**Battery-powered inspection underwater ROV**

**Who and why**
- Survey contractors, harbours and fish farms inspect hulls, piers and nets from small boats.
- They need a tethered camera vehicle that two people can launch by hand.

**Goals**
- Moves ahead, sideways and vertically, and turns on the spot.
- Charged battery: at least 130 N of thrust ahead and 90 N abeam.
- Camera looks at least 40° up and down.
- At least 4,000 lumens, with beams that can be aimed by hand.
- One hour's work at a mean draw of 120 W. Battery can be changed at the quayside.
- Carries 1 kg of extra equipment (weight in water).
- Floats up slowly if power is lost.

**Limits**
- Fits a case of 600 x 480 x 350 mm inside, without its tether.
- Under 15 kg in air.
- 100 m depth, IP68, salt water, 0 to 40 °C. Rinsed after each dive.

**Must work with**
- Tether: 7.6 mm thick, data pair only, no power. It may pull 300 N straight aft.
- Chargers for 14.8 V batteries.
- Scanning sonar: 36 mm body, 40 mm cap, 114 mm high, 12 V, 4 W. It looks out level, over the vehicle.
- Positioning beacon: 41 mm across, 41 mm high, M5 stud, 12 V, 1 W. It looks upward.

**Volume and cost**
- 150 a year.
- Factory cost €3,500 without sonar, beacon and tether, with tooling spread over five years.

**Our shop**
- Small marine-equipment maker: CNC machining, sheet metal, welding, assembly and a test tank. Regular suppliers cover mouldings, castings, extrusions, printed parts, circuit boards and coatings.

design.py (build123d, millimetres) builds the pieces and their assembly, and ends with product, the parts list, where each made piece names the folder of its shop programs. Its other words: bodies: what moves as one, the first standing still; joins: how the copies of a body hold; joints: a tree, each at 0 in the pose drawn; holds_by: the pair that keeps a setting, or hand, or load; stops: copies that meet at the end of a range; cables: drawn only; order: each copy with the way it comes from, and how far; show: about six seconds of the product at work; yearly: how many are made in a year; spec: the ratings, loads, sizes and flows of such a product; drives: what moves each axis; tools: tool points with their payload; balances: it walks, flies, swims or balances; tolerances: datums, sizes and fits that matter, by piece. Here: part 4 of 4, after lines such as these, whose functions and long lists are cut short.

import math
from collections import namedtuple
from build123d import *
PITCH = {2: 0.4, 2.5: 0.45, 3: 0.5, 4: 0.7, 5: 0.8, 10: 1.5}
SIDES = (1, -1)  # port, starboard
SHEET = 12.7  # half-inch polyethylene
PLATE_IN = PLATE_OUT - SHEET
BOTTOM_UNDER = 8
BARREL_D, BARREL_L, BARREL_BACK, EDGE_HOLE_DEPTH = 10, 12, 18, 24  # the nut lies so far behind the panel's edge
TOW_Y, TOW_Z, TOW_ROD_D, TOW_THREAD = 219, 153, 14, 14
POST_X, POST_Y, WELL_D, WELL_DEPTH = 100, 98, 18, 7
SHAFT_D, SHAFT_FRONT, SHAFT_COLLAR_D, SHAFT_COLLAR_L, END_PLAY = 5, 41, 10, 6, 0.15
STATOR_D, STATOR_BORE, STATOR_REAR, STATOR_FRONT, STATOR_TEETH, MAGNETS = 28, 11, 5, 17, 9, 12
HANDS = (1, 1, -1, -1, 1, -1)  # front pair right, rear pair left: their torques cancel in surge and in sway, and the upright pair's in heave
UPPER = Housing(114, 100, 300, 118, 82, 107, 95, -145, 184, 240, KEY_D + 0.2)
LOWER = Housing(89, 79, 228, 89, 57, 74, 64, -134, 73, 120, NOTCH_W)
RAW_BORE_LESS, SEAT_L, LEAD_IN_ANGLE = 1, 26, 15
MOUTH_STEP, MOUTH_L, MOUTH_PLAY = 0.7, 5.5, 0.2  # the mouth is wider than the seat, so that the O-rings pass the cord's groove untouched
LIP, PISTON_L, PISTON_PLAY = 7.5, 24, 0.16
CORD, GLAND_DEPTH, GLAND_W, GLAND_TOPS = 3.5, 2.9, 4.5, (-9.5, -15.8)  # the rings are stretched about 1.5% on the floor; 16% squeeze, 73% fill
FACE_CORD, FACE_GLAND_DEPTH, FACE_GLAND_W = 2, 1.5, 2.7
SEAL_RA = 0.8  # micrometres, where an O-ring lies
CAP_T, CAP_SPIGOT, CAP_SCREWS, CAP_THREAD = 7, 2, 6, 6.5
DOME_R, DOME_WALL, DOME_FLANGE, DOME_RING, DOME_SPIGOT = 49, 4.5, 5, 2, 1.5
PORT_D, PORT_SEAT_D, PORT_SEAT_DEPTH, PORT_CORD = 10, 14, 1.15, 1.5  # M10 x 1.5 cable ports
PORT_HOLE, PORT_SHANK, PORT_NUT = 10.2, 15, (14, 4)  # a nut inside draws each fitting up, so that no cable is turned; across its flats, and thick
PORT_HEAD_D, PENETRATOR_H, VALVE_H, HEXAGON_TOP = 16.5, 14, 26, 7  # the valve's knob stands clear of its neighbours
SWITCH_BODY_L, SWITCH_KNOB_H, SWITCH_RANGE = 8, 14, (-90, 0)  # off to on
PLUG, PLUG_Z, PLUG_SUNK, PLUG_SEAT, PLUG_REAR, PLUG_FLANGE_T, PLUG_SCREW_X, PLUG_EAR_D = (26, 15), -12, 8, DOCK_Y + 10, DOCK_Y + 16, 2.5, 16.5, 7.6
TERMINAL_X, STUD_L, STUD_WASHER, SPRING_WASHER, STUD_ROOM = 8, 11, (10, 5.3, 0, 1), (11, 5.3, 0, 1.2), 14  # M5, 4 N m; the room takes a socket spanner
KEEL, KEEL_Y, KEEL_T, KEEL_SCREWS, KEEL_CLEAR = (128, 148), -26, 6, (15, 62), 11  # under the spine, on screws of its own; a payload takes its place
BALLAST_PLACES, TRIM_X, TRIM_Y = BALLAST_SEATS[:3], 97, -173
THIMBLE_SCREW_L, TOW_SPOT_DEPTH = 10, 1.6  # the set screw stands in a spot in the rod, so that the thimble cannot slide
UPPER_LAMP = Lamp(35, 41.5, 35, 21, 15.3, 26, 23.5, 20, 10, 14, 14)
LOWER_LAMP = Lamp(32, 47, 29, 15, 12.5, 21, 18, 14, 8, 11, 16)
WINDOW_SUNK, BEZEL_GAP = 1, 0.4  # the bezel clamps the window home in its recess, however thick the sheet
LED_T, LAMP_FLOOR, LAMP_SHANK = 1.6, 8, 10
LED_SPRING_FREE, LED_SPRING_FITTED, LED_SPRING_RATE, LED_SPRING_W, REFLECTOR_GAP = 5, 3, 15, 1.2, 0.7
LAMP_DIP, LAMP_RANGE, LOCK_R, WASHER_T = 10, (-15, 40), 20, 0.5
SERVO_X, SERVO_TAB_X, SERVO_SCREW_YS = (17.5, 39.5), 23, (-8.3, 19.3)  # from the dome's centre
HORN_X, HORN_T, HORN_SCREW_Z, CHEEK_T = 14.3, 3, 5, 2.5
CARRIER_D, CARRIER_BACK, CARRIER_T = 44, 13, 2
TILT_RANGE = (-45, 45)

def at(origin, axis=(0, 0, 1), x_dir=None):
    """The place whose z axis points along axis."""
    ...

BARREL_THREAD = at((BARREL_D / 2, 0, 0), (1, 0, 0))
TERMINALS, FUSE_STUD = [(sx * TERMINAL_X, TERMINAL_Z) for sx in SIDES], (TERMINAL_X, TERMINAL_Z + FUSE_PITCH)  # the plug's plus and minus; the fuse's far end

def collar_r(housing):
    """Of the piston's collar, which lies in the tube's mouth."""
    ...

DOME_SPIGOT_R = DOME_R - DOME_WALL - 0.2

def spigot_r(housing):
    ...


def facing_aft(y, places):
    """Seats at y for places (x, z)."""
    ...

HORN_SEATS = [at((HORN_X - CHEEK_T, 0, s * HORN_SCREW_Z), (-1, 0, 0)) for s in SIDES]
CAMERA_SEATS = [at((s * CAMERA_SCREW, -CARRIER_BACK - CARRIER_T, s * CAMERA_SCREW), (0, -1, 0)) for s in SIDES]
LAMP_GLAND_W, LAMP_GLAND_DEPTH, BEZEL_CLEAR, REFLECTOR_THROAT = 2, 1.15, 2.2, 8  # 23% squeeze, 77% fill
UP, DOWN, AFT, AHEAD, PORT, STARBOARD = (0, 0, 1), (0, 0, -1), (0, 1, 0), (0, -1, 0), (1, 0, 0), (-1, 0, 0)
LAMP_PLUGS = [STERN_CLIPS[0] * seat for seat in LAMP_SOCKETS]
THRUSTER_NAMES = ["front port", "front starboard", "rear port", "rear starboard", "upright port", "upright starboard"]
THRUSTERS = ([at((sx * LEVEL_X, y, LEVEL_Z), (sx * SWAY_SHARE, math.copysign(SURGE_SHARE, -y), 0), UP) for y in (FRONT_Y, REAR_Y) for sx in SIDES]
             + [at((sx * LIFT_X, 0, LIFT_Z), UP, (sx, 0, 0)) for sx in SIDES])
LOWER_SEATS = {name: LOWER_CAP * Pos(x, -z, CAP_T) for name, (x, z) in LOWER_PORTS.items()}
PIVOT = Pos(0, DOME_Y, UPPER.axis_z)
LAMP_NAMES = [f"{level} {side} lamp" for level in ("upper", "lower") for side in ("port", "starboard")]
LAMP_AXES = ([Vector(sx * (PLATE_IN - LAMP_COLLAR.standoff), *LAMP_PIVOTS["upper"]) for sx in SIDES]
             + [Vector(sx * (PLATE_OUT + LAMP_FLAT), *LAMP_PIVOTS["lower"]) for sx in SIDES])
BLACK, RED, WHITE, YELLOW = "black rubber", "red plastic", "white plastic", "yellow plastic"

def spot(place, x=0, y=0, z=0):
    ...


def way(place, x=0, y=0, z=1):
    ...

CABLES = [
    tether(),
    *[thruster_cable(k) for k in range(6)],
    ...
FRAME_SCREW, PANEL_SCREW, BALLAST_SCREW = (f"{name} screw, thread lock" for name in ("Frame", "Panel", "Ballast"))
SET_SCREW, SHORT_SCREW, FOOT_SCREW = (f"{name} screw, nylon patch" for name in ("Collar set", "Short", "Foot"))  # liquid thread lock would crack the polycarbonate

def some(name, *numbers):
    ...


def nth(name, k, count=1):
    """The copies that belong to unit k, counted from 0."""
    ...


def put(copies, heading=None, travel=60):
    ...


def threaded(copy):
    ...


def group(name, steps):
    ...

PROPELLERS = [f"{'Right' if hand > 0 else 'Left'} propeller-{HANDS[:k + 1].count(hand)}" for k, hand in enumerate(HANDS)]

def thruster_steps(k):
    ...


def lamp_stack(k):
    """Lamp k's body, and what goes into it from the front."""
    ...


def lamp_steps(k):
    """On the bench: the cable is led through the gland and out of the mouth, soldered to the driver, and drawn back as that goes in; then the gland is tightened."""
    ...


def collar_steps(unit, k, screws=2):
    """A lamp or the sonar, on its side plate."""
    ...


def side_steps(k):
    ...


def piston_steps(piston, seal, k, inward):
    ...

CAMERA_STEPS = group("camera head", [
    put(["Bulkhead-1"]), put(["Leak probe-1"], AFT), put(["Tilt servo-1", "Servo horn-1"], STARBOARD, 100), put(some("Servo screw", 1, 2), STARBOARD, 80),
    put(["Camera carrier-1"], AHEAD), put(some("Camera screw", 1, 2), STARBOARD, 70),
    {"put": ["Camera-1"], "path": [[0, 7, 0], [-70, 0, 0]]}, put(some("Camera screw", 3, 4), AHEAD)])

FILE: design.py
TRAY_STEPS = group("tray", [
    *piston_steps("Upper flange-1", "Upper piston seal", 1, AHEAD), put(["Key pin-1"], AFT), put(["Leak probe-2"], AHEAD), put(["Heat sink-1"], AHEAD), put(nth("Sink screw", 0, 4), AHEAD),
    group("plate", [put(["Tray-1"]), put(nth("Standoff", 0, 8), DOWN), put(nth("Standoff", 2, 4), UP)]), {"put": ["@plate"], "path": [[0, 0, -1], [0, -60, 0]]}, put(some(SHORT_SCREW, 13, 14, 15, 16), DOWN),
    put(nth("Speed controller", 0, 6), UP, 70),
    group("power board", [put(["Power board-1"]), put(some("Lead plug", 1, 2), DOWN)]), put(["@power board"], UP), put(nth("Board screw", 0, 4), UP), put(["Tether board-1"], DOWN), put(nth("Board screw", 1, 4), DOWN),
    put(["Computer-1"], UP), put(nth("Spacer", 0, 4), UP), put(["Autopilot-1"], UP), put(nth("Stack screw", 0, 4), UP),
    CAMERA_STEPS, put(["@camera head"], AHEAD), put(some("Tray screw", 1, 2), UP),
    put(["Upper face seal-2"], AFT)])
# The cap goes on its brackets first, and stays there: each cable is led to it as it lies, the penetrators slip in, and only their nuts turn.
# The tray is screwed to the cap and plugged in while all is open, and the tube slides over it from ahead.
# For service, float and straps come off, the rear cord is drawn and the tube is pulled forward; no cable moves.
UPPER_STEPS = [
    {"put": ["Upper cap-1"], "path": [[0, -5, 0], [0, 0, 130]]}, put(nth("Strap screw", 1, 4), AFT),
    put(nth("Port seal", 0, 14), AFT), put(nth("Penetrator", 0, 10) + some("Lead gland", 1, 2) + ["Depth sensor-1", "Relief valve-1"], AFT), put(nth("Port nut", 0, 14), AHEAD),
    TRAY_STEPS, {"put": ["@tray"], "path": [[0, -12, 0], [0, 0, 130]]}, put(nth("Cap screw", 1, 6), AFT), {"put": nth("Phase plug", 0, 6), "path": [[0, 6, 0], [0, 0, 70]]},
    group("upper tube", [
        put(["Upper tube-1"]),
        group("dome", [*piston_steps("Dome flange-1", "Upper piston seal", 0, AFT), *[put([name], AHEAD) for name in ("Upper face seal-1", "Dome-1", "Dome ring-1")], put(nth("Cap screw", 0, 6), AHEAD)]),
        put(["@dome"], AHEAD), threaded("Upper locking cord-1")]),
    put(["@upper tube"], AHEAD, 390), threaded("Upper locking cord-2"),
    *[step for k in (0, 1) for step in (group(f"strap {k + 1}", [put(nth("Strap", k)), put(nth("Rubber liner", 2 + k), DOWN, 80)]), put([f"@strap {k + 1}"], UP, 100))], put(nth("Strap screw", 0, 4), UP, 100)]

LOWER_STEPS = group("battery housing", [
    put(["Battery tube-1"]),
    group("battery cap", [
        *piston_steps("Battery flange-1", "Lower piston seal", 1, AHEAD),
        group("cage", [  # the lugs come crimped on their leads, and the cap is threaded on over the free ends
            put(["Pack cage-1"]), put(["Battery connector-1"], AFT), put(some("Tray screw", 3, 4), AFT), *[put([name], AFT) for name in ("Fuse stud-1", "Stud washer-1", "Main fuse-1")],
            put(some("Cable lug", 1, 2), AFT), put(nth("Terminal washer", 0, 3), AFT), put(nth("Terminal nut", 0, 3), AFT)]),
        put(["@cage"], AHEAD), put(some("Cage screw", 1, 2), AHEAD, 190),
        group("battery ports", [put(["Battery cap-1"]), put(some("Port seal", 15, 16, 17, 18), AFT), put(some("Lead gland", 3, 4) + ["Relief valve-2"], AFT), put(["Main switch-1", "Switch knob-1"], AFT),
                                put(some("Port nut", 15, 16, 17, 18), AHEAD)]),
        put(["Lower face seal-1"], AFT), put(["@battery ports"], AFT), put(nth("Cap screw", 2, 6), AFT)]),
    put(["@battery cap"], AFT, 220), threaded("Lower locking cord-2")])
PACK_STEPS = [put(["Battery-1"], AHEAD, 220), group("front cap", [*piston_steps("Battery front cap-1", "Lower piston seal", 0, AFT), put(["Pack pad-1"], AFT)]),
              put(["@front cap"], AHEAD), threaded("Lower locking cord-1")]


def joint_steps(side, *joints):
    """The sleeves and barrel nuts in one edge of a panel; a side has six joints."""
    numbers = [6 * side + n for n in joints]
    return [put(some("Pilot sleeve", *numbers), (SIDES[side], 0, 0)), put(some("Barrel nut", *numbers), UP)]


def screw_steps(side, *joints):
    return [put(some(name, *[6 * side + n for n in joints]), (SIDES[side], 0, 0)) for name in ("Frame washer", PANEL_SCREW)]


def deck_steps(k):
    """Deck panel k with its nuts, inserts, clips, post and level thruster; the front pair are 0 and 1."""
    panel, side, first = ("Front deck", "Rear deck")[k // 2], k % 2, k // 2 * 2
    stern = [put(some("Cable clip", 5 + side), UP), put(some("Cable clip", 7 + side), DOWN), put(nth("Frame insert", 4 + side, 2), DOWN),
             put([f"{('Port', 'Starboard')[side]} cap bracket-1"], DOWN), put(some("Short frame screw", 8 + 2 * side, 9 + 2 * side), DOWN)] if k > 1 else []
    trim = [put(nth("Ballast", len(BALLAST_PLACES)), UP), put(nth(BALLAST_SCREW, len(BALLAST_PLACES), 2), DOWN)] if k == 0 else []
    return [group(f"deck {k + 1}", [put(nth(panel, side)), *joint_steps(side, first + 1, first + 2), put(nth("Frame insert", k), DOWN), put(nth("Cable clip", k), UP), *stern, *trim]),
            put([f"@deck {k + 1}"], UP), put(nth("Short frame screw", k), DOWN), put(nth("Float post", k), UP), put(nth("Long frame screw", k), DOWN),
            thruster_steps(k), put([f"@thruster {k + 1}"], DOWN), put(nth(FOOT_SCREW, k, 4), UP)]


ORDER = [
    put(["Bottom panel-1"]), *joint_steps(0, 5, 6), *joint_steps(1, 5, 6), put(nth("Frame insert", 1, 4), DOWN),
    put(some("Battery saddle", 1, 2), UP), put(nth(FRAME_SCREW, 0, 4), DOWN), put(nth("Ballast", 0, len(BALLAST_PLACES)), UP, 80), put(nth(BALLAST_SCREW, 0, 2 * len(BALLAST_PLACES)), DOWN),
    put(["Keel weight-1"], DOWN), put(nth("Keel screw", 0, 4), DOWN),
    LOWER_STEPS, put(["@battery housing"], UP), put(some("Battery clamp", 1, 2), UP), put(nth("Clamp screw", 0, 4), UP, 80),
    side_steps(1), put(["@side 2"], STARBOARD, 120), *screw_steps(1, 5, 6),
    *[step for end in (0, 1) for step in (
        group(f"cradle {end + 1}", [put(nth("Cradle", end)), put(nth("Rubber liner", end), UP), *deck_steps(2 * end), *deck_steps(2 * end + 1)]),
        {"put": [f"@cradle {end + 1}"], "path": [[6, 0, 0], [0, 0, 250]]}, *screw_steps(1, 2 * end + 1, 2 * end + 2))],
    put(["Lamp splitter-1"], AFT), side_steps(0), put(["@side 1"], PORT, 120), *screw_steps(0, 1, 2, 3, 4, 5, 6),
    *[step for k in (0, 1) for step in (lamp_steps(k), *collar_steps(LAMP_NAMES[k], k))],
    *[{"put": nth("Lamp plug", k), "path": [way(plug, z=10), (0, 0, 80)]} for k, plug in enumerate(LAMP_PLUGS)],
    *UPPER_STEPS,
    group("tow rod", [put(["Tow rod-1"]), put(["Thimble-1"], PORT, 180), put(["Thimble set screw-1"], AFT)]), put(["@tow rod"], AFT),
    *[put([copy], (sx, 0, 0)) for k, sx in enumerate(SIDES) for copy in (f"Frame washer-{13 + k}", f"{FRAME_SCREW}-{5 + k}")],
    put(["Float cover-1"], UP, 130), put(nth("Float washer", 0, 3), UP), put(some("Short frame screw", 5, 6, 7), UP), put(["Beacon body-1", "Beacon cap-1"], UP),
    put(["Tether clamp-1"], AFT), *PACK_STEPS,
]


# ================================================================ product
def made(folder, material, finish, **more):
    return {"folder": folder, "material": material, "finish": finish, **more}


def bought(name, finish, material, grams, **more):
    return {"bought": name, "finish": finish, "material": material, "grams": grams, **more}


def standard(name, finish="stainless steel"):
    return {"bought": name, "finish": finish, "material": "stainless steel 316"}


def seal(inside_d, cord):
    return {"bought": f"ORING {inside_d:g}x{cord:g}", "material": "rubber NBR"}


def wave_spring(lamp, grams):
    name = f"multi-turn wave spring {lamp.led_d} x {lamp.led_d - 2 * LED_SPRING_W:g} with shim ends, free length {LED_SPRING_FREE}, fitted {LED_SPRING_FITTED}, {LED_SPRING_RATE} N/mm"
    return bought(name, "stainless steel", "stainless spring steel 301", grams)


def threads(seats, d, start, end, male=False, pitch=None):
    """Threads from start to end under each seat."""
    return [{"male": male, "d": d, "pitch": pitch or PITCH[d], "from": tuple(spot(seat, z=-start)), "to": tuple(spot(seat, z=-end))} for seat in seats]


def upright(points, z):
    return [Pos(x, y, z) for x, y in points]


ALLOY, STAINLESS, ACETAL = "aluminium 6061-T6", "stainless steel 316", "acetal (POM)"
FRAME_GREY, ANODISED, MOULDED, DARK_STEEL = "#464644 plastic", "#151515 anodised", "#242426 plastic", "blackened steel"
MOTOR = "frameless brushless outrunner motor 35 x 20, 9 slots, 12 magnets, potted to run flooded, sensorless, Kv 490, 16 V 25 A 350 W"
SERVO = "micro servo with metal gears and potentiometer, 5 V 0.35 N m"
BEACON_UNIT, SONAR_UNIT = "acoustic positioning beacon 12 V 1 W, 300 m", "scanning sonar head 12 V 4 W, 300 m"
ORIGIN = [Location()]
SWITCH = "rotary bulkhead switch M10 x 1.5 with on and off detents, 24 V 5 A, 300 m"
PORT_MALE = threads(ORIGIN, PORT_D, 0, PORT_SHANK, male=True)

PIECES = {
    "Side plate": made("side_plate", "HDPE", FRAME_GREY),
    "Handle": made("handle", "HDPE", FRAME_GREY),
    "Front deck": made("front_deck", "HDPE", FRAME_GREY),
    "Rear deck": made("rear_deck", "HDPE", FRAME_GREY),
    "Bottom panel": made("bottom_panel", "HDPE", FRAME_GREY),
    "Cradle": made("cradle", ALLOY, ANODISED),
    "Strap": made("strap", STAINLESS, "stainless steel"),
    "Float cover": made("float_cover", "foam", "#f2d41e paint"),  # rigid polyurethane of FLOAT_DENSITY, not a soft foam
    "Float post": made("float_post", ACETAL, MOULDED),
    "Battery saddle": made("battery_saddle", ACETAL, MOULDED),
    "Battery clamp": made("battery_clamp", ACETAL, MOULDED),
    "Ballast": made("ballast", STAINLESS, DARK_STEEL),
    "Keel weight": made("keel_weight", STAINLESS, DARK_STEEL),
    "Tow rod": made("tow_rod", ALLOY, ANODISED),
    "Thimble": made("thimble", ACETAL, MOULDED),
    "Duct": made("duct", "PC", MOULDED),
    "Motor base": made("motor_base", "PC", MOULDED),
    "Nose cone": made("nose_cone", "PC", MOULDED),
    "Right propeller": made("right_propeller", "PC", "#2b6283 plastic"),
    "Left propeller": made("left_propeller", "PC", "#2b6283 plastic"),
    "Rotor hub": made("rotor_hub", ALLOY, ANODISED),
    "Shaft": made("shaft", STAINLESS, "stainless steel"),
    "Upper tube": made("upper_tube", "acrylic", "clear"),
    "Dome flange": made("dome_flange", ALLOY, ANODISED),
    "Upper flange": made("upper_flange", ALLOY, ANODISED),  # the heat sink's seat is masked
    "Dome": made("dome", "acrylic", "clear"),
    "Dome ring": made("dome_ring", ALLOY, ANODISED),
    "Upper cap": made("upper_cap", ALLOY, ANODISED),
    "Battery tube": made("battery_tube", ALLOY, ANODISED),
    "Battery front cap": made("battery_front_cap", ALLOY, ANODISED),
    "Battery flange": made("battery_flange", ALLOY, ANODISED),
    "Battery cap": made("battery_cap", ALLOY, ANODISED),
    "Pack cage": made("pack_cage", "PA12", "#8a8a84 plastic"),
    "Pack pad": made("pack_pad", "foam", "dark grey foam"),
    "Heat sink": made("heat_sink", ALLOY, "aluminium"),
    "Tray": made("tray", "aluminium 5052-H32", "aluminium"),
    "Power board": made("power_board", "FR4", "green"),
    "Bulkhead": made("bulkhead", "PA12", "#8a8a84 plastic"),
    "Camera carrier": made("camera_carrier", "PA12", "#9a9a94 plastic"),
    "Upper lamp body": made("upper_lamp_body", ALLOY, ANODISED),
    "Lower lamp body": made("lower_lamp_body", ALLOY, ANODISED),
    "Upper bezel": made("upper_bezel", ALLOY, ANODISED),
    "Lower bezel": made("lower_bezel", ALLOY, ANODISED),
    "Upper reflector": made("upper_reflector", ALLOY, "aluminium"),
    "Lower reflector": made("lower_reflector", ALLOY, "aluminium"),
    "Upper lamp window": made("upper_lamp_window", "PC", "clear"),
    "Lower lamp window": made("lower_lamp_window", "PC", "clear"),
    "Lamp collar": made("lamp_collar", ALLOY, ANODISED),
    "Sonar collar": made("sonar_collar", ALLOY, ANODISED),
    "Port cap bracket": made("port_cap_bracket", "aluminium 5052-H32", ANODISED),
    "Starboard cap bracket": made("starboard_cap_bracket", "aluminium 5052-H32", ANODISED),

    "Thruster stator": bought(MOTOR, "copper", "electrical steel M270-35A", 48),
    "Thruster rotor": bought(MOTOR, DARK_STEEL, "stainless steel 430", 32),
    "Sleeve bearing": bought("flanged plastic sleeve bearing 5 x 7 x 6", "#d8d2a8 plastic", ACETAL, 0.2),
    "Shaft collar": bought("set collar DIN 705 A 5, A4", "stainless steel", STAINLESS, 2.7, threads=threads([at((SHAFT_COLLAR_D / 2, 0, 0), PORT)], 3, 0, 2.5)),
    "Penetrator": bought("potted cable penetrator M10 x 1.5, sealed bulkhead feedthrough", ANODISED, ALLOY, 7, threads=PORT_MALE),
    "Lead gland": bought("watertight compression gland M10 x 1.5 for a 6.3 mm lead, 300 m", ANODISED, ALLOY, 7, threads=PORT_MALE),
    "Lamp gland": bought("watertight compression gland M10 x 1.5 for a 4 mm cable, 300 m", ANODISED, ALLOY, 7, threads=threads(ORIGIN, PORT_D, 0, LAMP_SHANK, male=True)),
    "Port nut": bought("thin bulkhead nut M10 x 1.5, 14 across flats", "aluminium", ALLOY, 1, threads=threads(ORIGIN, PORT_D, 0, -PORT_NUT[1])),
    "Relief valve": bought("pressure relief valve M10 x 1.5, opens at 55 kPa, with vacuum port and vent knob, 300 m", ANODISED, ALLOY, 12, threads=PORT_MALE),
    "Main switch": bought(SWITCH, ANODISED, ALLOY, 9, threads=PORT_MALE),
    "Switch knob": bought(SWITCH, "#b02020 paint", ALLOY, 5),
    "Upper locking cord": bought("nylon locking cord 2 x 330", "black plastic", "PA6", 1.2),
    "Lower locking cord": bought("nylon locking cord 2 x 260", "black plastic", "PA6", 0.9),
    "Depth sensor": bought("pressure and depth sensor 30 bar, I2C, M10 x 1.5", "#b02020 paint", ALLOY, 8, threads=PORT_MALE),
    "Battery": bought("hard-case lithium-polymer battery pack 4S 14.8 V 10 Ah 20C, with protection, thermistor, an enable input that cuts its output, and a pull loop", "#20407a plastic", "PVC", 880),
    "Battery connector": bought("blind-mate battery plug 180 A, two poles and two signal pins, with flange, barrier and M5 stud terminals", YELLOW, "PA6", 22,
                                threads=threads(facing_aft(PLUG_REAR, TERMINALS), 5, 0, -STUD_L, male=True)),
    "Cable lug": bought("right-angle tinned copper crimp lug 10 mm2, M5", "copper", "copper", 4),
    "Terminal washer": bought("conical spring washer DIN 6796 M5, drawn flat", "stainless steel", "stainless spring steel 301", 0.7),
    "Main fuse": bought("bolt-down MIDI fuse 150 A 32 V", RED, "copper", 6),
    "Lead plug": bought("insulated bullet plug and board socket 8 mm, 170 A, one of each gender", "black plastic", "brass C360", 9),
    "Phase plug": bought("keyed three-pole bullet plug 40 A", YELLOW, "PA6", 2),
    "Lamp splitter": bought("moulded cable splitter with four three-pole wet-mate sockets, 10 A, 300 m", BLACK, "TPU", 8),
    "Lamp plug": bought("keyed, locking three-pole wet-mate plug 3 A, moulded on a 4 mm cable, 300 m", BLACK, "TPU", 2),
    "Computer": bought("single-board computer 85 x 56, 5 V 5 W", "#1f7a3a plastic", "FR4", 46),
    "Autopilot": bought("autopilot board with IMU and compass, 16 PWM outputs, 5 V 0.5 W", "#1c3f8c plastic", "FR4", 28),
    "Tether board": bought("tether interface board, Ethernet over two wires, 7 to 28 V 2 W", "#1c3f8c plastic", "FR4", 30),
    "Speed controller": bought("sensorless brushless speed controller ESC, reversible, 7 to 26 V 30 A", "#2060b0 plastic", "FR4", 14),
    "Leak probe": bought("leak sensor probe, self-adhesive", "#3070c0 plastic", "FR4", 0.5),
    "Tilt servo": bought(SERVO, "#505055 plastic", "ABS", 13),
    "Servo horn": bought(SERVO, "aluminium", ALLOY, 2, threads=threads(HORN_SEATS, 2, CHEEK_T, CHEEK_T + HORN_T)),
    "Camera": bought("1080p low-light camera 19 x 19 with M12 lens, 5 V 1 W", "#55556a plastic", "ABS", 12, threads=threads(CAMERA_SEATS, 2, CARRIER_T, CARRIER_T + 5)),
    "Upper LED": bought("white LED 12 V 15 W 1500 lm on a 20 mm aluminium board with two wire holes", "white plastic", ALLOY, 2),
    "Lower LED": bought("white LED 12 V 10 W 1000 lm on a 14 mm aluminium board with two wire holes", "white plastic", ALLOY, 1),
    "Upper LED driver": bought("potted dimmable buck-boost LED driver 10 to 20 V 1.2 A, with thermal cut-back", "black plastic", "PBT-GF30", 4),
    "Lower LED driver": bought("potted dimmable buck-boost LED driver 10 to 20 V 0.8 A, with thermal cut-back", "black plastic", "PBT-GF30", 3),
    "Upper wave spring": wave_spring(UPPER_LAMP, 1),
    "Lower wave spring": wave_spring(LOWER_LAMP, 0.6),
    "Beacon body": bought(BEACON_UNIT, "aluminium", ALLOY, 70, threads=threads(ORIGIN, 5, WELL_DEPTH, WELL_DEPTH + 12, male=True)),
    "Beacon cap": bought(BEACON_UNIT, "black plastic", "PC", 40),
    "Sonar body": bought(SONAR_UNIT, "#85858a paint", ALLOY, 190),
    "Sonar cap": bought(SONAR_UNIT, "#302a30 plastic", "PC", 40),
    "Rubber liner": bought("self-adhesive ribbed EPDM strip 16 x 2 x 160, 40 Shore A", BLACK, "rubber EPDM", 6),
    "Tether clamp": bought("two-bolt duplex cable clamp for 2 x 7.6 mm, A4 bolts", "black plastic", "PA6-GF30", 16),  # it hangs on the tether's eye
    "Cable clip": bought("push-mount cable clip, releasable, arrowhead for a 4.5 hole in 12.7 sheet", "black plastic", "PA6", 0.7),
    "Spacer": bought("nylon spacer 5 x 2.7 x 11", "white plastic", "PA6", 0.2),
    "Float washer": bought("large washer ISO 7093 M5, A4", "stainless steel", STAINLESS, 1.5),
    "Arm screw": bought("countersunk thread-forming screw for plastics 2.5 x 8, A4", DARK_STEEL, STAINLESS, 0.3, threads=threads(ORIGIN, 2.5, 1.1, 8, male=True, pitch=-1.1)),
    "Frame washer": bought("large washer ISO 7093 M5, A4", DARK_STEEL, STAINLESS, 1.5),
    "Barrel nut": bought("slotted barrel nut (cross dowel) M5, 10 x 12, A4", DARK_STEEL, STAINLESS, 5.7, threads=threads([BARREL_THREAD], 5, 0, BARREL_D)),
    "Pilot sleeve": bought("hollow dowel 7 x 5.3 x 12, A4", "stainless steel", STAINLESS, 1.5),
    "Frame insert": standard("INSERT M5x10"),  # all inserts are stainless: brass would corrode the cradles in the sea
    "Foot insert": standard("INSERT M3x6"),
    "Standoff": {"bought": "STANDOFF M2.5x8"},
    FRAME_SCREW: standard("ISO7380 M5x25", DARK_STEEL),
    PANEL_SCREW: standard("ISO7380 M5x35", DARK_STEEL),
    "Short frame screw": standard("ISO7380 M5x16"),
    "Long frame screw": standard("ISO7380 M5x30"),
    BALLAST_SCREW: standard("ISO7380 M5x20"),
    "Keel screw": standard("ISO10642 M5x16"),
    "Fuse stud": standard("ISO4017 M5x12"),
    "Stud washer": standard("ISO7089 M5"),
    "Terminal nut": standard("ISO4032 M5"),
    "Strap screw": standard("ISO7380 M4x10"),
    "Clamp screw": standard("ISO4762 M4x25", DARK_STEEL),
    FOOT_SCREW: standard("ISO7380 M3x18", DARK_STEEL),
    "Collar screw": standard("ISO7380 M3x18", DARK_STEEL),
    "Collar washer": standard("ISO7089 M3", DARK_STEEL),
    "Wave washer": standard("DIN137 M3", DARK_STEEL),
    SHORT_SCREW: standard("ISO7380 M3x6"),
    "Cap screw": standard("ISO4762 M3x12"),
    "Cage screw": standard("ISO4762 M3x20"),
    "Sink screw": standard("ISO4762 M3x45"),
    "Key pin": standard("ISO2338 4x10"),
    "Stack screw": standard("ISO4762 M2.5x20"),
    "Board screw": standard("ISO4762 M2.5x6"),
    "Bezel screw": standard("ISO4762 M2x8"),
    "Camera screw": standard("ISO4762 M2x5"),
    "Nose screw": standard("TAPPING 2.9x13", DARK_STEEL),
    "Tray screw": standard("TAPPING 2.9x9.5"),
    "Servo screw": standard("TAPPING 2.2x6.5"),
    SET_SCREW: standard("ISO4026 M3x3"),
    "Thimble set screw": standard(f"ISO4026 M4x{THIMBLE_SCREW_L}"),
    "Upper piston seal": seal(UPPER.bore - 2 * CORD, CORD),
    "Lower piston seal": seal(LOWER.bore - 2 * CORD, CORD),
    "Upper face seal": seal(UPPER.seal_circle - FACE_CORD, FACE_CORD),
    "Lower face seal": seal(LOWER.seal_circle - FACE_CORD, FACE_CORD),
    "Upper lamp seal": seal(UPPER_LAMP.seal_d - PORT_CORD, PORT_CORD),
    "Lower lamp seal": seal(LOWER_LAMP.seal_d - PORT_CORD, PORT_CORD),
    "Port seal": seal(PORT_D, PORT_CORD),
}

ROTORS = [f"{name} propeller" for name in THRUSTER_NAMES]
BODIES = {
    "frame": ["Bottom panel-1"],
    **{ROTORS[k]: [PROPELLERS[k], *nth(SHORT_SCREW, k, 2), *[f"{name}-{k + 1}" for name in ("Thruster rotor", "Rotor hub", "Shaft", "Shaft collar", SET_SCREW)]] for k in range(6)},
    "switch knob": ["Switch knob-1"],
    "camera": ["Servo horn-1", "Camera carrier-1", "Camera-1", *nth("Camera screw", 0, 4)],
    **{LAMP_NAMES[k]: [*lamp_stack(k), *nth("Bezel screw", k, 4), *nth("Collar washer", k, 2), *nth("Wave washer", k, 2), *nth("Collar screw", k, 2), f"Lamp gland-{k + 1}", f"Port seal-{19 + k}",
                       *([f"Lamp collar-{k + 1}", f"Cap screw-{19 + k}"] if k < 2 else [])] for k in range(4)},
}
PILOT_HOSTS = [name for side in (1, 2) for name in [f"Front deck-{side}"] * 2 + [f"Rear deck-{side}"] * 2 + ["Bottom panel-1"] * 2]
DECKS = some("Front deck", 1, 2) + some("Rear deck", 1, 2)
JOINS = [
    *[[f"Pilot sleeve-{n}", host, "press"] for n, host in enumerate(PILOT_HOSTS, 1)],
    *[[f"Frame insert-{n}", host, "press"] for n, host in enumerate(DECKS + ["Bottom panel-1"] * 4 + sorted(2 * DECKS[2:]), 1)],
    *[[plug, "Lamp splitter-1", "press"] for plug in nth("Lamp plug", 0, 4)],
    *[[f"Phase plug-{n}", f"Speed controller-{n}", "press"] for n in range(1, 7)],
    *[[f"Lead plug-{n}", "Power board-1", "solder"] for n in (1, 2)],
    ["Key pin-1", "Upper flange-1", "press"],
    *[[insert, f"Duct-{k + 1}", "press"] for k in range(6) for insert in nth("Foot insert", k, 4)],
    *[[sleeve, f"Motor base-{k + 1}", "press"] for k in range(6) for sleeve in nth("Sleeve bearing", k, 2)],
    *[[f"{a}-{n}", f"{b}-{n}", how] for n in range(1, 7) for a, b, how in (("Thruster stator", "Motor base", "glue"), ("Thruster rotor", "Rotor hub", "glue"), ("Shaft", "Rotor hub", "press"))],
    *[[standoff, "Tray-1", "press"] for standoff in nth("Standoff", 0, 12)],
    *[[controller, "Heat sink-1", "glue"] for controller in nth("Speed controller", 0, 6)],  # on thermal tape
    ["Leak probe-1", "Bulkhead-1", "glue"], ["Leak probe-2", "Upper flange-1", "glue"],
    *[[ring_copy, tube, "press"] for name, tube in (("Upper piston seal", "Upper tube-1"), ("Lower piston seal", "Battery tube-1")) for ring_copy in nth(name, 0, 4)],
    ["Pack pad-1", "Battery front cap-1", "glue"],
    *[[clip, host, "snap"] for clip, host in zip(nth("Cable clip", 0, 8), DECKS + 2 * DECKS[2:])],
    ["Cable clip-5", "Lamp splitter-1", "clamp"],
    *[[f"Rubber liner-{n}", host, "glue"] for n, host in enumerate(some("Cradle", 1, 2) + some("Strap", 1, 2), 1)],
    *[[liner, "Upper tube-1", "clamp"] for liner in nth("Rubber liner", 0, 4)],
    *[[f"Battery clamp-{n}", "Battery tube-1", "clamp"] for n in (1, 2)],
    *[[driver, body, "glue"] for body, driver, *_ in map(lamp_stack, range(4))],
    *[[f"Lamp collar-{n}", f"Upper lamp body-{n}", "clamp"] for n in (1, 2)],
    ["Sonar collar-1", "Sonar body-1", "clamp"],
]


def held(*features):
    return {"general": "ISO 2768-mK", "features": list(features)}


def fit(radius, z, size, **more):
    """A round face, by a point on its side that no notch, flat or hole meets."""
    return {"at": (0, radius, z), "size": size, **more}


def tube_fits(housing):
    """The seals' seat and the mouth at both ends."""
    ends = lambda z: (z, housing.length - z)
    return held(*[fit(housing.bore / 2, z, "H7", ra=SEAL_RA) for z in ends(SEAT_L - 10)], *[fit(housing.bore / 2 + MOUTH_STEP, z, "H9") for z in ends(1.2)])


def piston_fits(housing, *more):
    """The glands' floors; the lands, which keep 0.16 to 0.25 of play in the seat; the collar."""
    return held(*[fit(housing.bore / 2 - GLAND_DEPTH, top - GLAND_W / 2, "h9", ra=SEAL_RA) for top in GLAND_TOPS],
                *[fit((housing.bore - PISTON_PLAY) / 2, z, "h8") for z in (GLAND_TOPS[0] + 1, GLAND_TOPS[1] + 1, GLAND_TOPS[1] - GLAND_W - 1)], fit(collar_r(housing), -1, "h9"), *more)


def lamp_fits(lamp):
    """The window's seat and the floor of its gland."""
    return held({"at": (0, lamp.window_d / 2 - 0.1, -WINDOW_SUNK), "place": 0.04}, {"at": (0, lamp.seal_d / 2, -WINDOW_SUNK - LAMP_GLAND_DEPTH), "place": 0.04})


TOLERANCES = {
    "Upper tube": tube_fits(UPPER), "Battery tube": tube_fits(LOWER), "Battery front cap": piston_fits(LOWER),
    "Dome flange": piston_fits(UPPER, fit(DOME_SPIGOT_R, LIP + DOME_SPIGOT / 3, "h9")),
    "Upper flange": piston_fits(UPPER, fit(UPPER.flange_bore / 2, 0, "H9")), "Upper cap": held(fit(spigot_r(UPPER), -CAP_SPIGOT / 2, "h9")),
    "Battery flange": piston_fits(LOWER, fit(LOWER.flange_bore / 2, 0, "H9")), "Battery cap": held(fit(spigot_r(LOWER), -CAP_SPIGOT / 2, "h9")),
    "Upper lamp body": lamp_fits(UPPER_LAMP), "Lower lamp body": lamp_fits(LOWER_LAMP),
}
LAMP_FEET = some("Lamp collar", 1, 2) + some("Lower lamp body", 1, 2)
LOCK_SCREWS = some("Collar screw", 2, 4, 6, 8)
SPIN = lambda *turns: {ROTORS[k]: HANDS[k] * turn for k, turn in enumerate(turns)}

product = {
    "name": "Inspection underwater ROV",
    "yearly": 150,
    "pieces": PIECES,
    "bodies": BODIES,
    "joins": JOINS,
    "tolerances": TOLERANCES,
    "joints": [
        *[{"name": name, "type": "hinge", "on": "frame", "moves": name, "at": tuple(spot(place, z=STATOR_FRONT)), "axis": way(place)} for name, place in zip(ROTORS, THRUSTERS)],
        {"name": "camera tilt", "type": "hinge", "on": "frame", "moves": "camera", "at": tuple(spot(PIVOT, SERVO_X[0])), "axis": PORT, "range": TILT_RANGE},
        *[{"name": name, "type": "hinge", "on": "frame", "moves": name, "at": (SIDES[k % 2] * (PLATE_IN + SHEET / 2), LAMP_AXES[k].Y, LAMP_AXES[k].Z), "axis": PORT, "range": LAMP_RANGE,
           "holds_by": [LAMP_FEET[k], f"Side plate-{k % 2 + 1}"]} for k, name in enumerate(LAMP_NAMES)],
        {"name": "main switch", "type": "hinge", "on": "frame", "moves": "switch knob", "at": tuple(spot(LOWER_SEATS["switch"], z=HEXAGON_TOP / 2)), "axis": AFT, "range": SWITCH_RANGE,
         "holds_by": ["Switch knob-1", "Main switch-1"]},
    ],
    "stops": [{"joint": name, "at": end, "between": [LOCK_SCREWS[k], f"Side plate-{k % 2 + 1}"]} for k, name in enumerate(LAMP_NAMES) for end in LAMP_RANGE],
    # Direct drive: 350 W at 4,000 rpm, 51 N ahead and 40 N astern at 16 V. The four level thrusters give about 150 N of surge and 105 N of sway.
    "drives": [
        *[{"joint": name, "by": [f"Thruster stator-{k + 1}", f"Thruster rotor-{k + 1}"], "rated": 0.38, "peak": 0.55, "speed": 24000} for k, name in enumerate(ROTORS)],
        {"joint": "camera tilt", "by": ["Tilt servo-1", "Servo horn-1"], "rated": 0.2, "peak": 0.35, "speed": 400},
    ],
    "tools": [{"on": "Bottom panel-1", "at": (0, KEEL_Y, BOTTOM_UNDER), "payload_kg": 1}],  # in water: on the keel weight's four inserts, in place of it and of one block, so that she stays level
    "balances": True,  # she swims
    # Battery rail: pack, 14.8 V (12.8 to 16.8) and 200 A; 180 A plug, 150 A main fuse on M5 studs, two 10 mm2 leads with crimped lugs, 170 A bullets, shunt on the power board.
    #   All six thrusters and all else together take 155 A, which this path bears; the autopilot holds the lasting total to 105 A, full surge.
    #   Six thrusters, 25 A each (28 A in a phase at peak torque): a 30 A fuse, a 32 A terminal pair, 2.5 mm2 wires, a 30 A controller with pulses from the autopilot,
    #   a 40 A plug, and three cores of 1.5 mm2 through its port. No brakes, no encoders.
    #   Four lamps, 4.3 A at most, with one dimming line: 6.3 A fuse in a holder, 10 A plug, splitter, and a 3 A wet-mate plug for each. Tether board, 0.2 A: self-resetting fuse of 0.5 A.
    # 12 V rail, 0.5 A, from the power board's converter, which holds it from a bus of 9 to 36 V: sonar (0.33 A) and beacon (0.08 A), each behind a self-resetting fuse.
    # 5 V rail, 3 A, from the power board's converter on a 2 A fuse of its own: one lead to the computer, which feeds the camera; one to the autopilot, which feeds the tilt servo and the depth sensor.
    #   Both leads end in one four-pole plug, which fits no other socket. The leak probes are read on the power board.
    # Stop: the main switch on the battery cap opens the pack's enable line and cuts all power, with the housings shut; the pilot disarms over the tether, and a lost link stops all controllers.
    "cables": CABLES,
    "order": ORDER,
    "show": [
        {"light": True, "seconds": 0.4},
        {"move": SPIN(0, 0, 0, 0, -720, -720), "seconds": 1.2, "steady": True},  # dive
        {"move": {**SPIN(-1080, -1080, 1080, 1080, -1080, -1080), "camera tilt": 40}, "seconds": 1.8, "steady": True},  # run ahead, looking down
        {"move": {**SPIN(-360, -1800, 360, 1800, -1440, -1440), "camera tilt": -40}, "seconds": 1.8, "steady": True},  # turn, looking up
        {"move": {**SPIN(-360, -1800, 360, 1800, -720, -720), "camera tilt": 0}, "seconds": 1.2, "steady": True},  # rise
    ],
    # Mean draw at work: lamps 50 W, electronics, heads and converters 15 W, thrusters at inspection speed about 55 W. An hour of that leaves a fifth of the pack's 148 Wh.
    "spec": {"grams": 12900, "size": [None, None, None], "volts": 14.8, "watts": 120, "run_hours": 1, "ip": 68, "depth_m": 100, "use": "wet, salt water, outdoor", "celsius": [0, 40],
             "loads": [{"on": "Thimble-1", "newtons": 300, "way": AFT, "at": (0, TOW_Y, TOW_Z)}]},
}
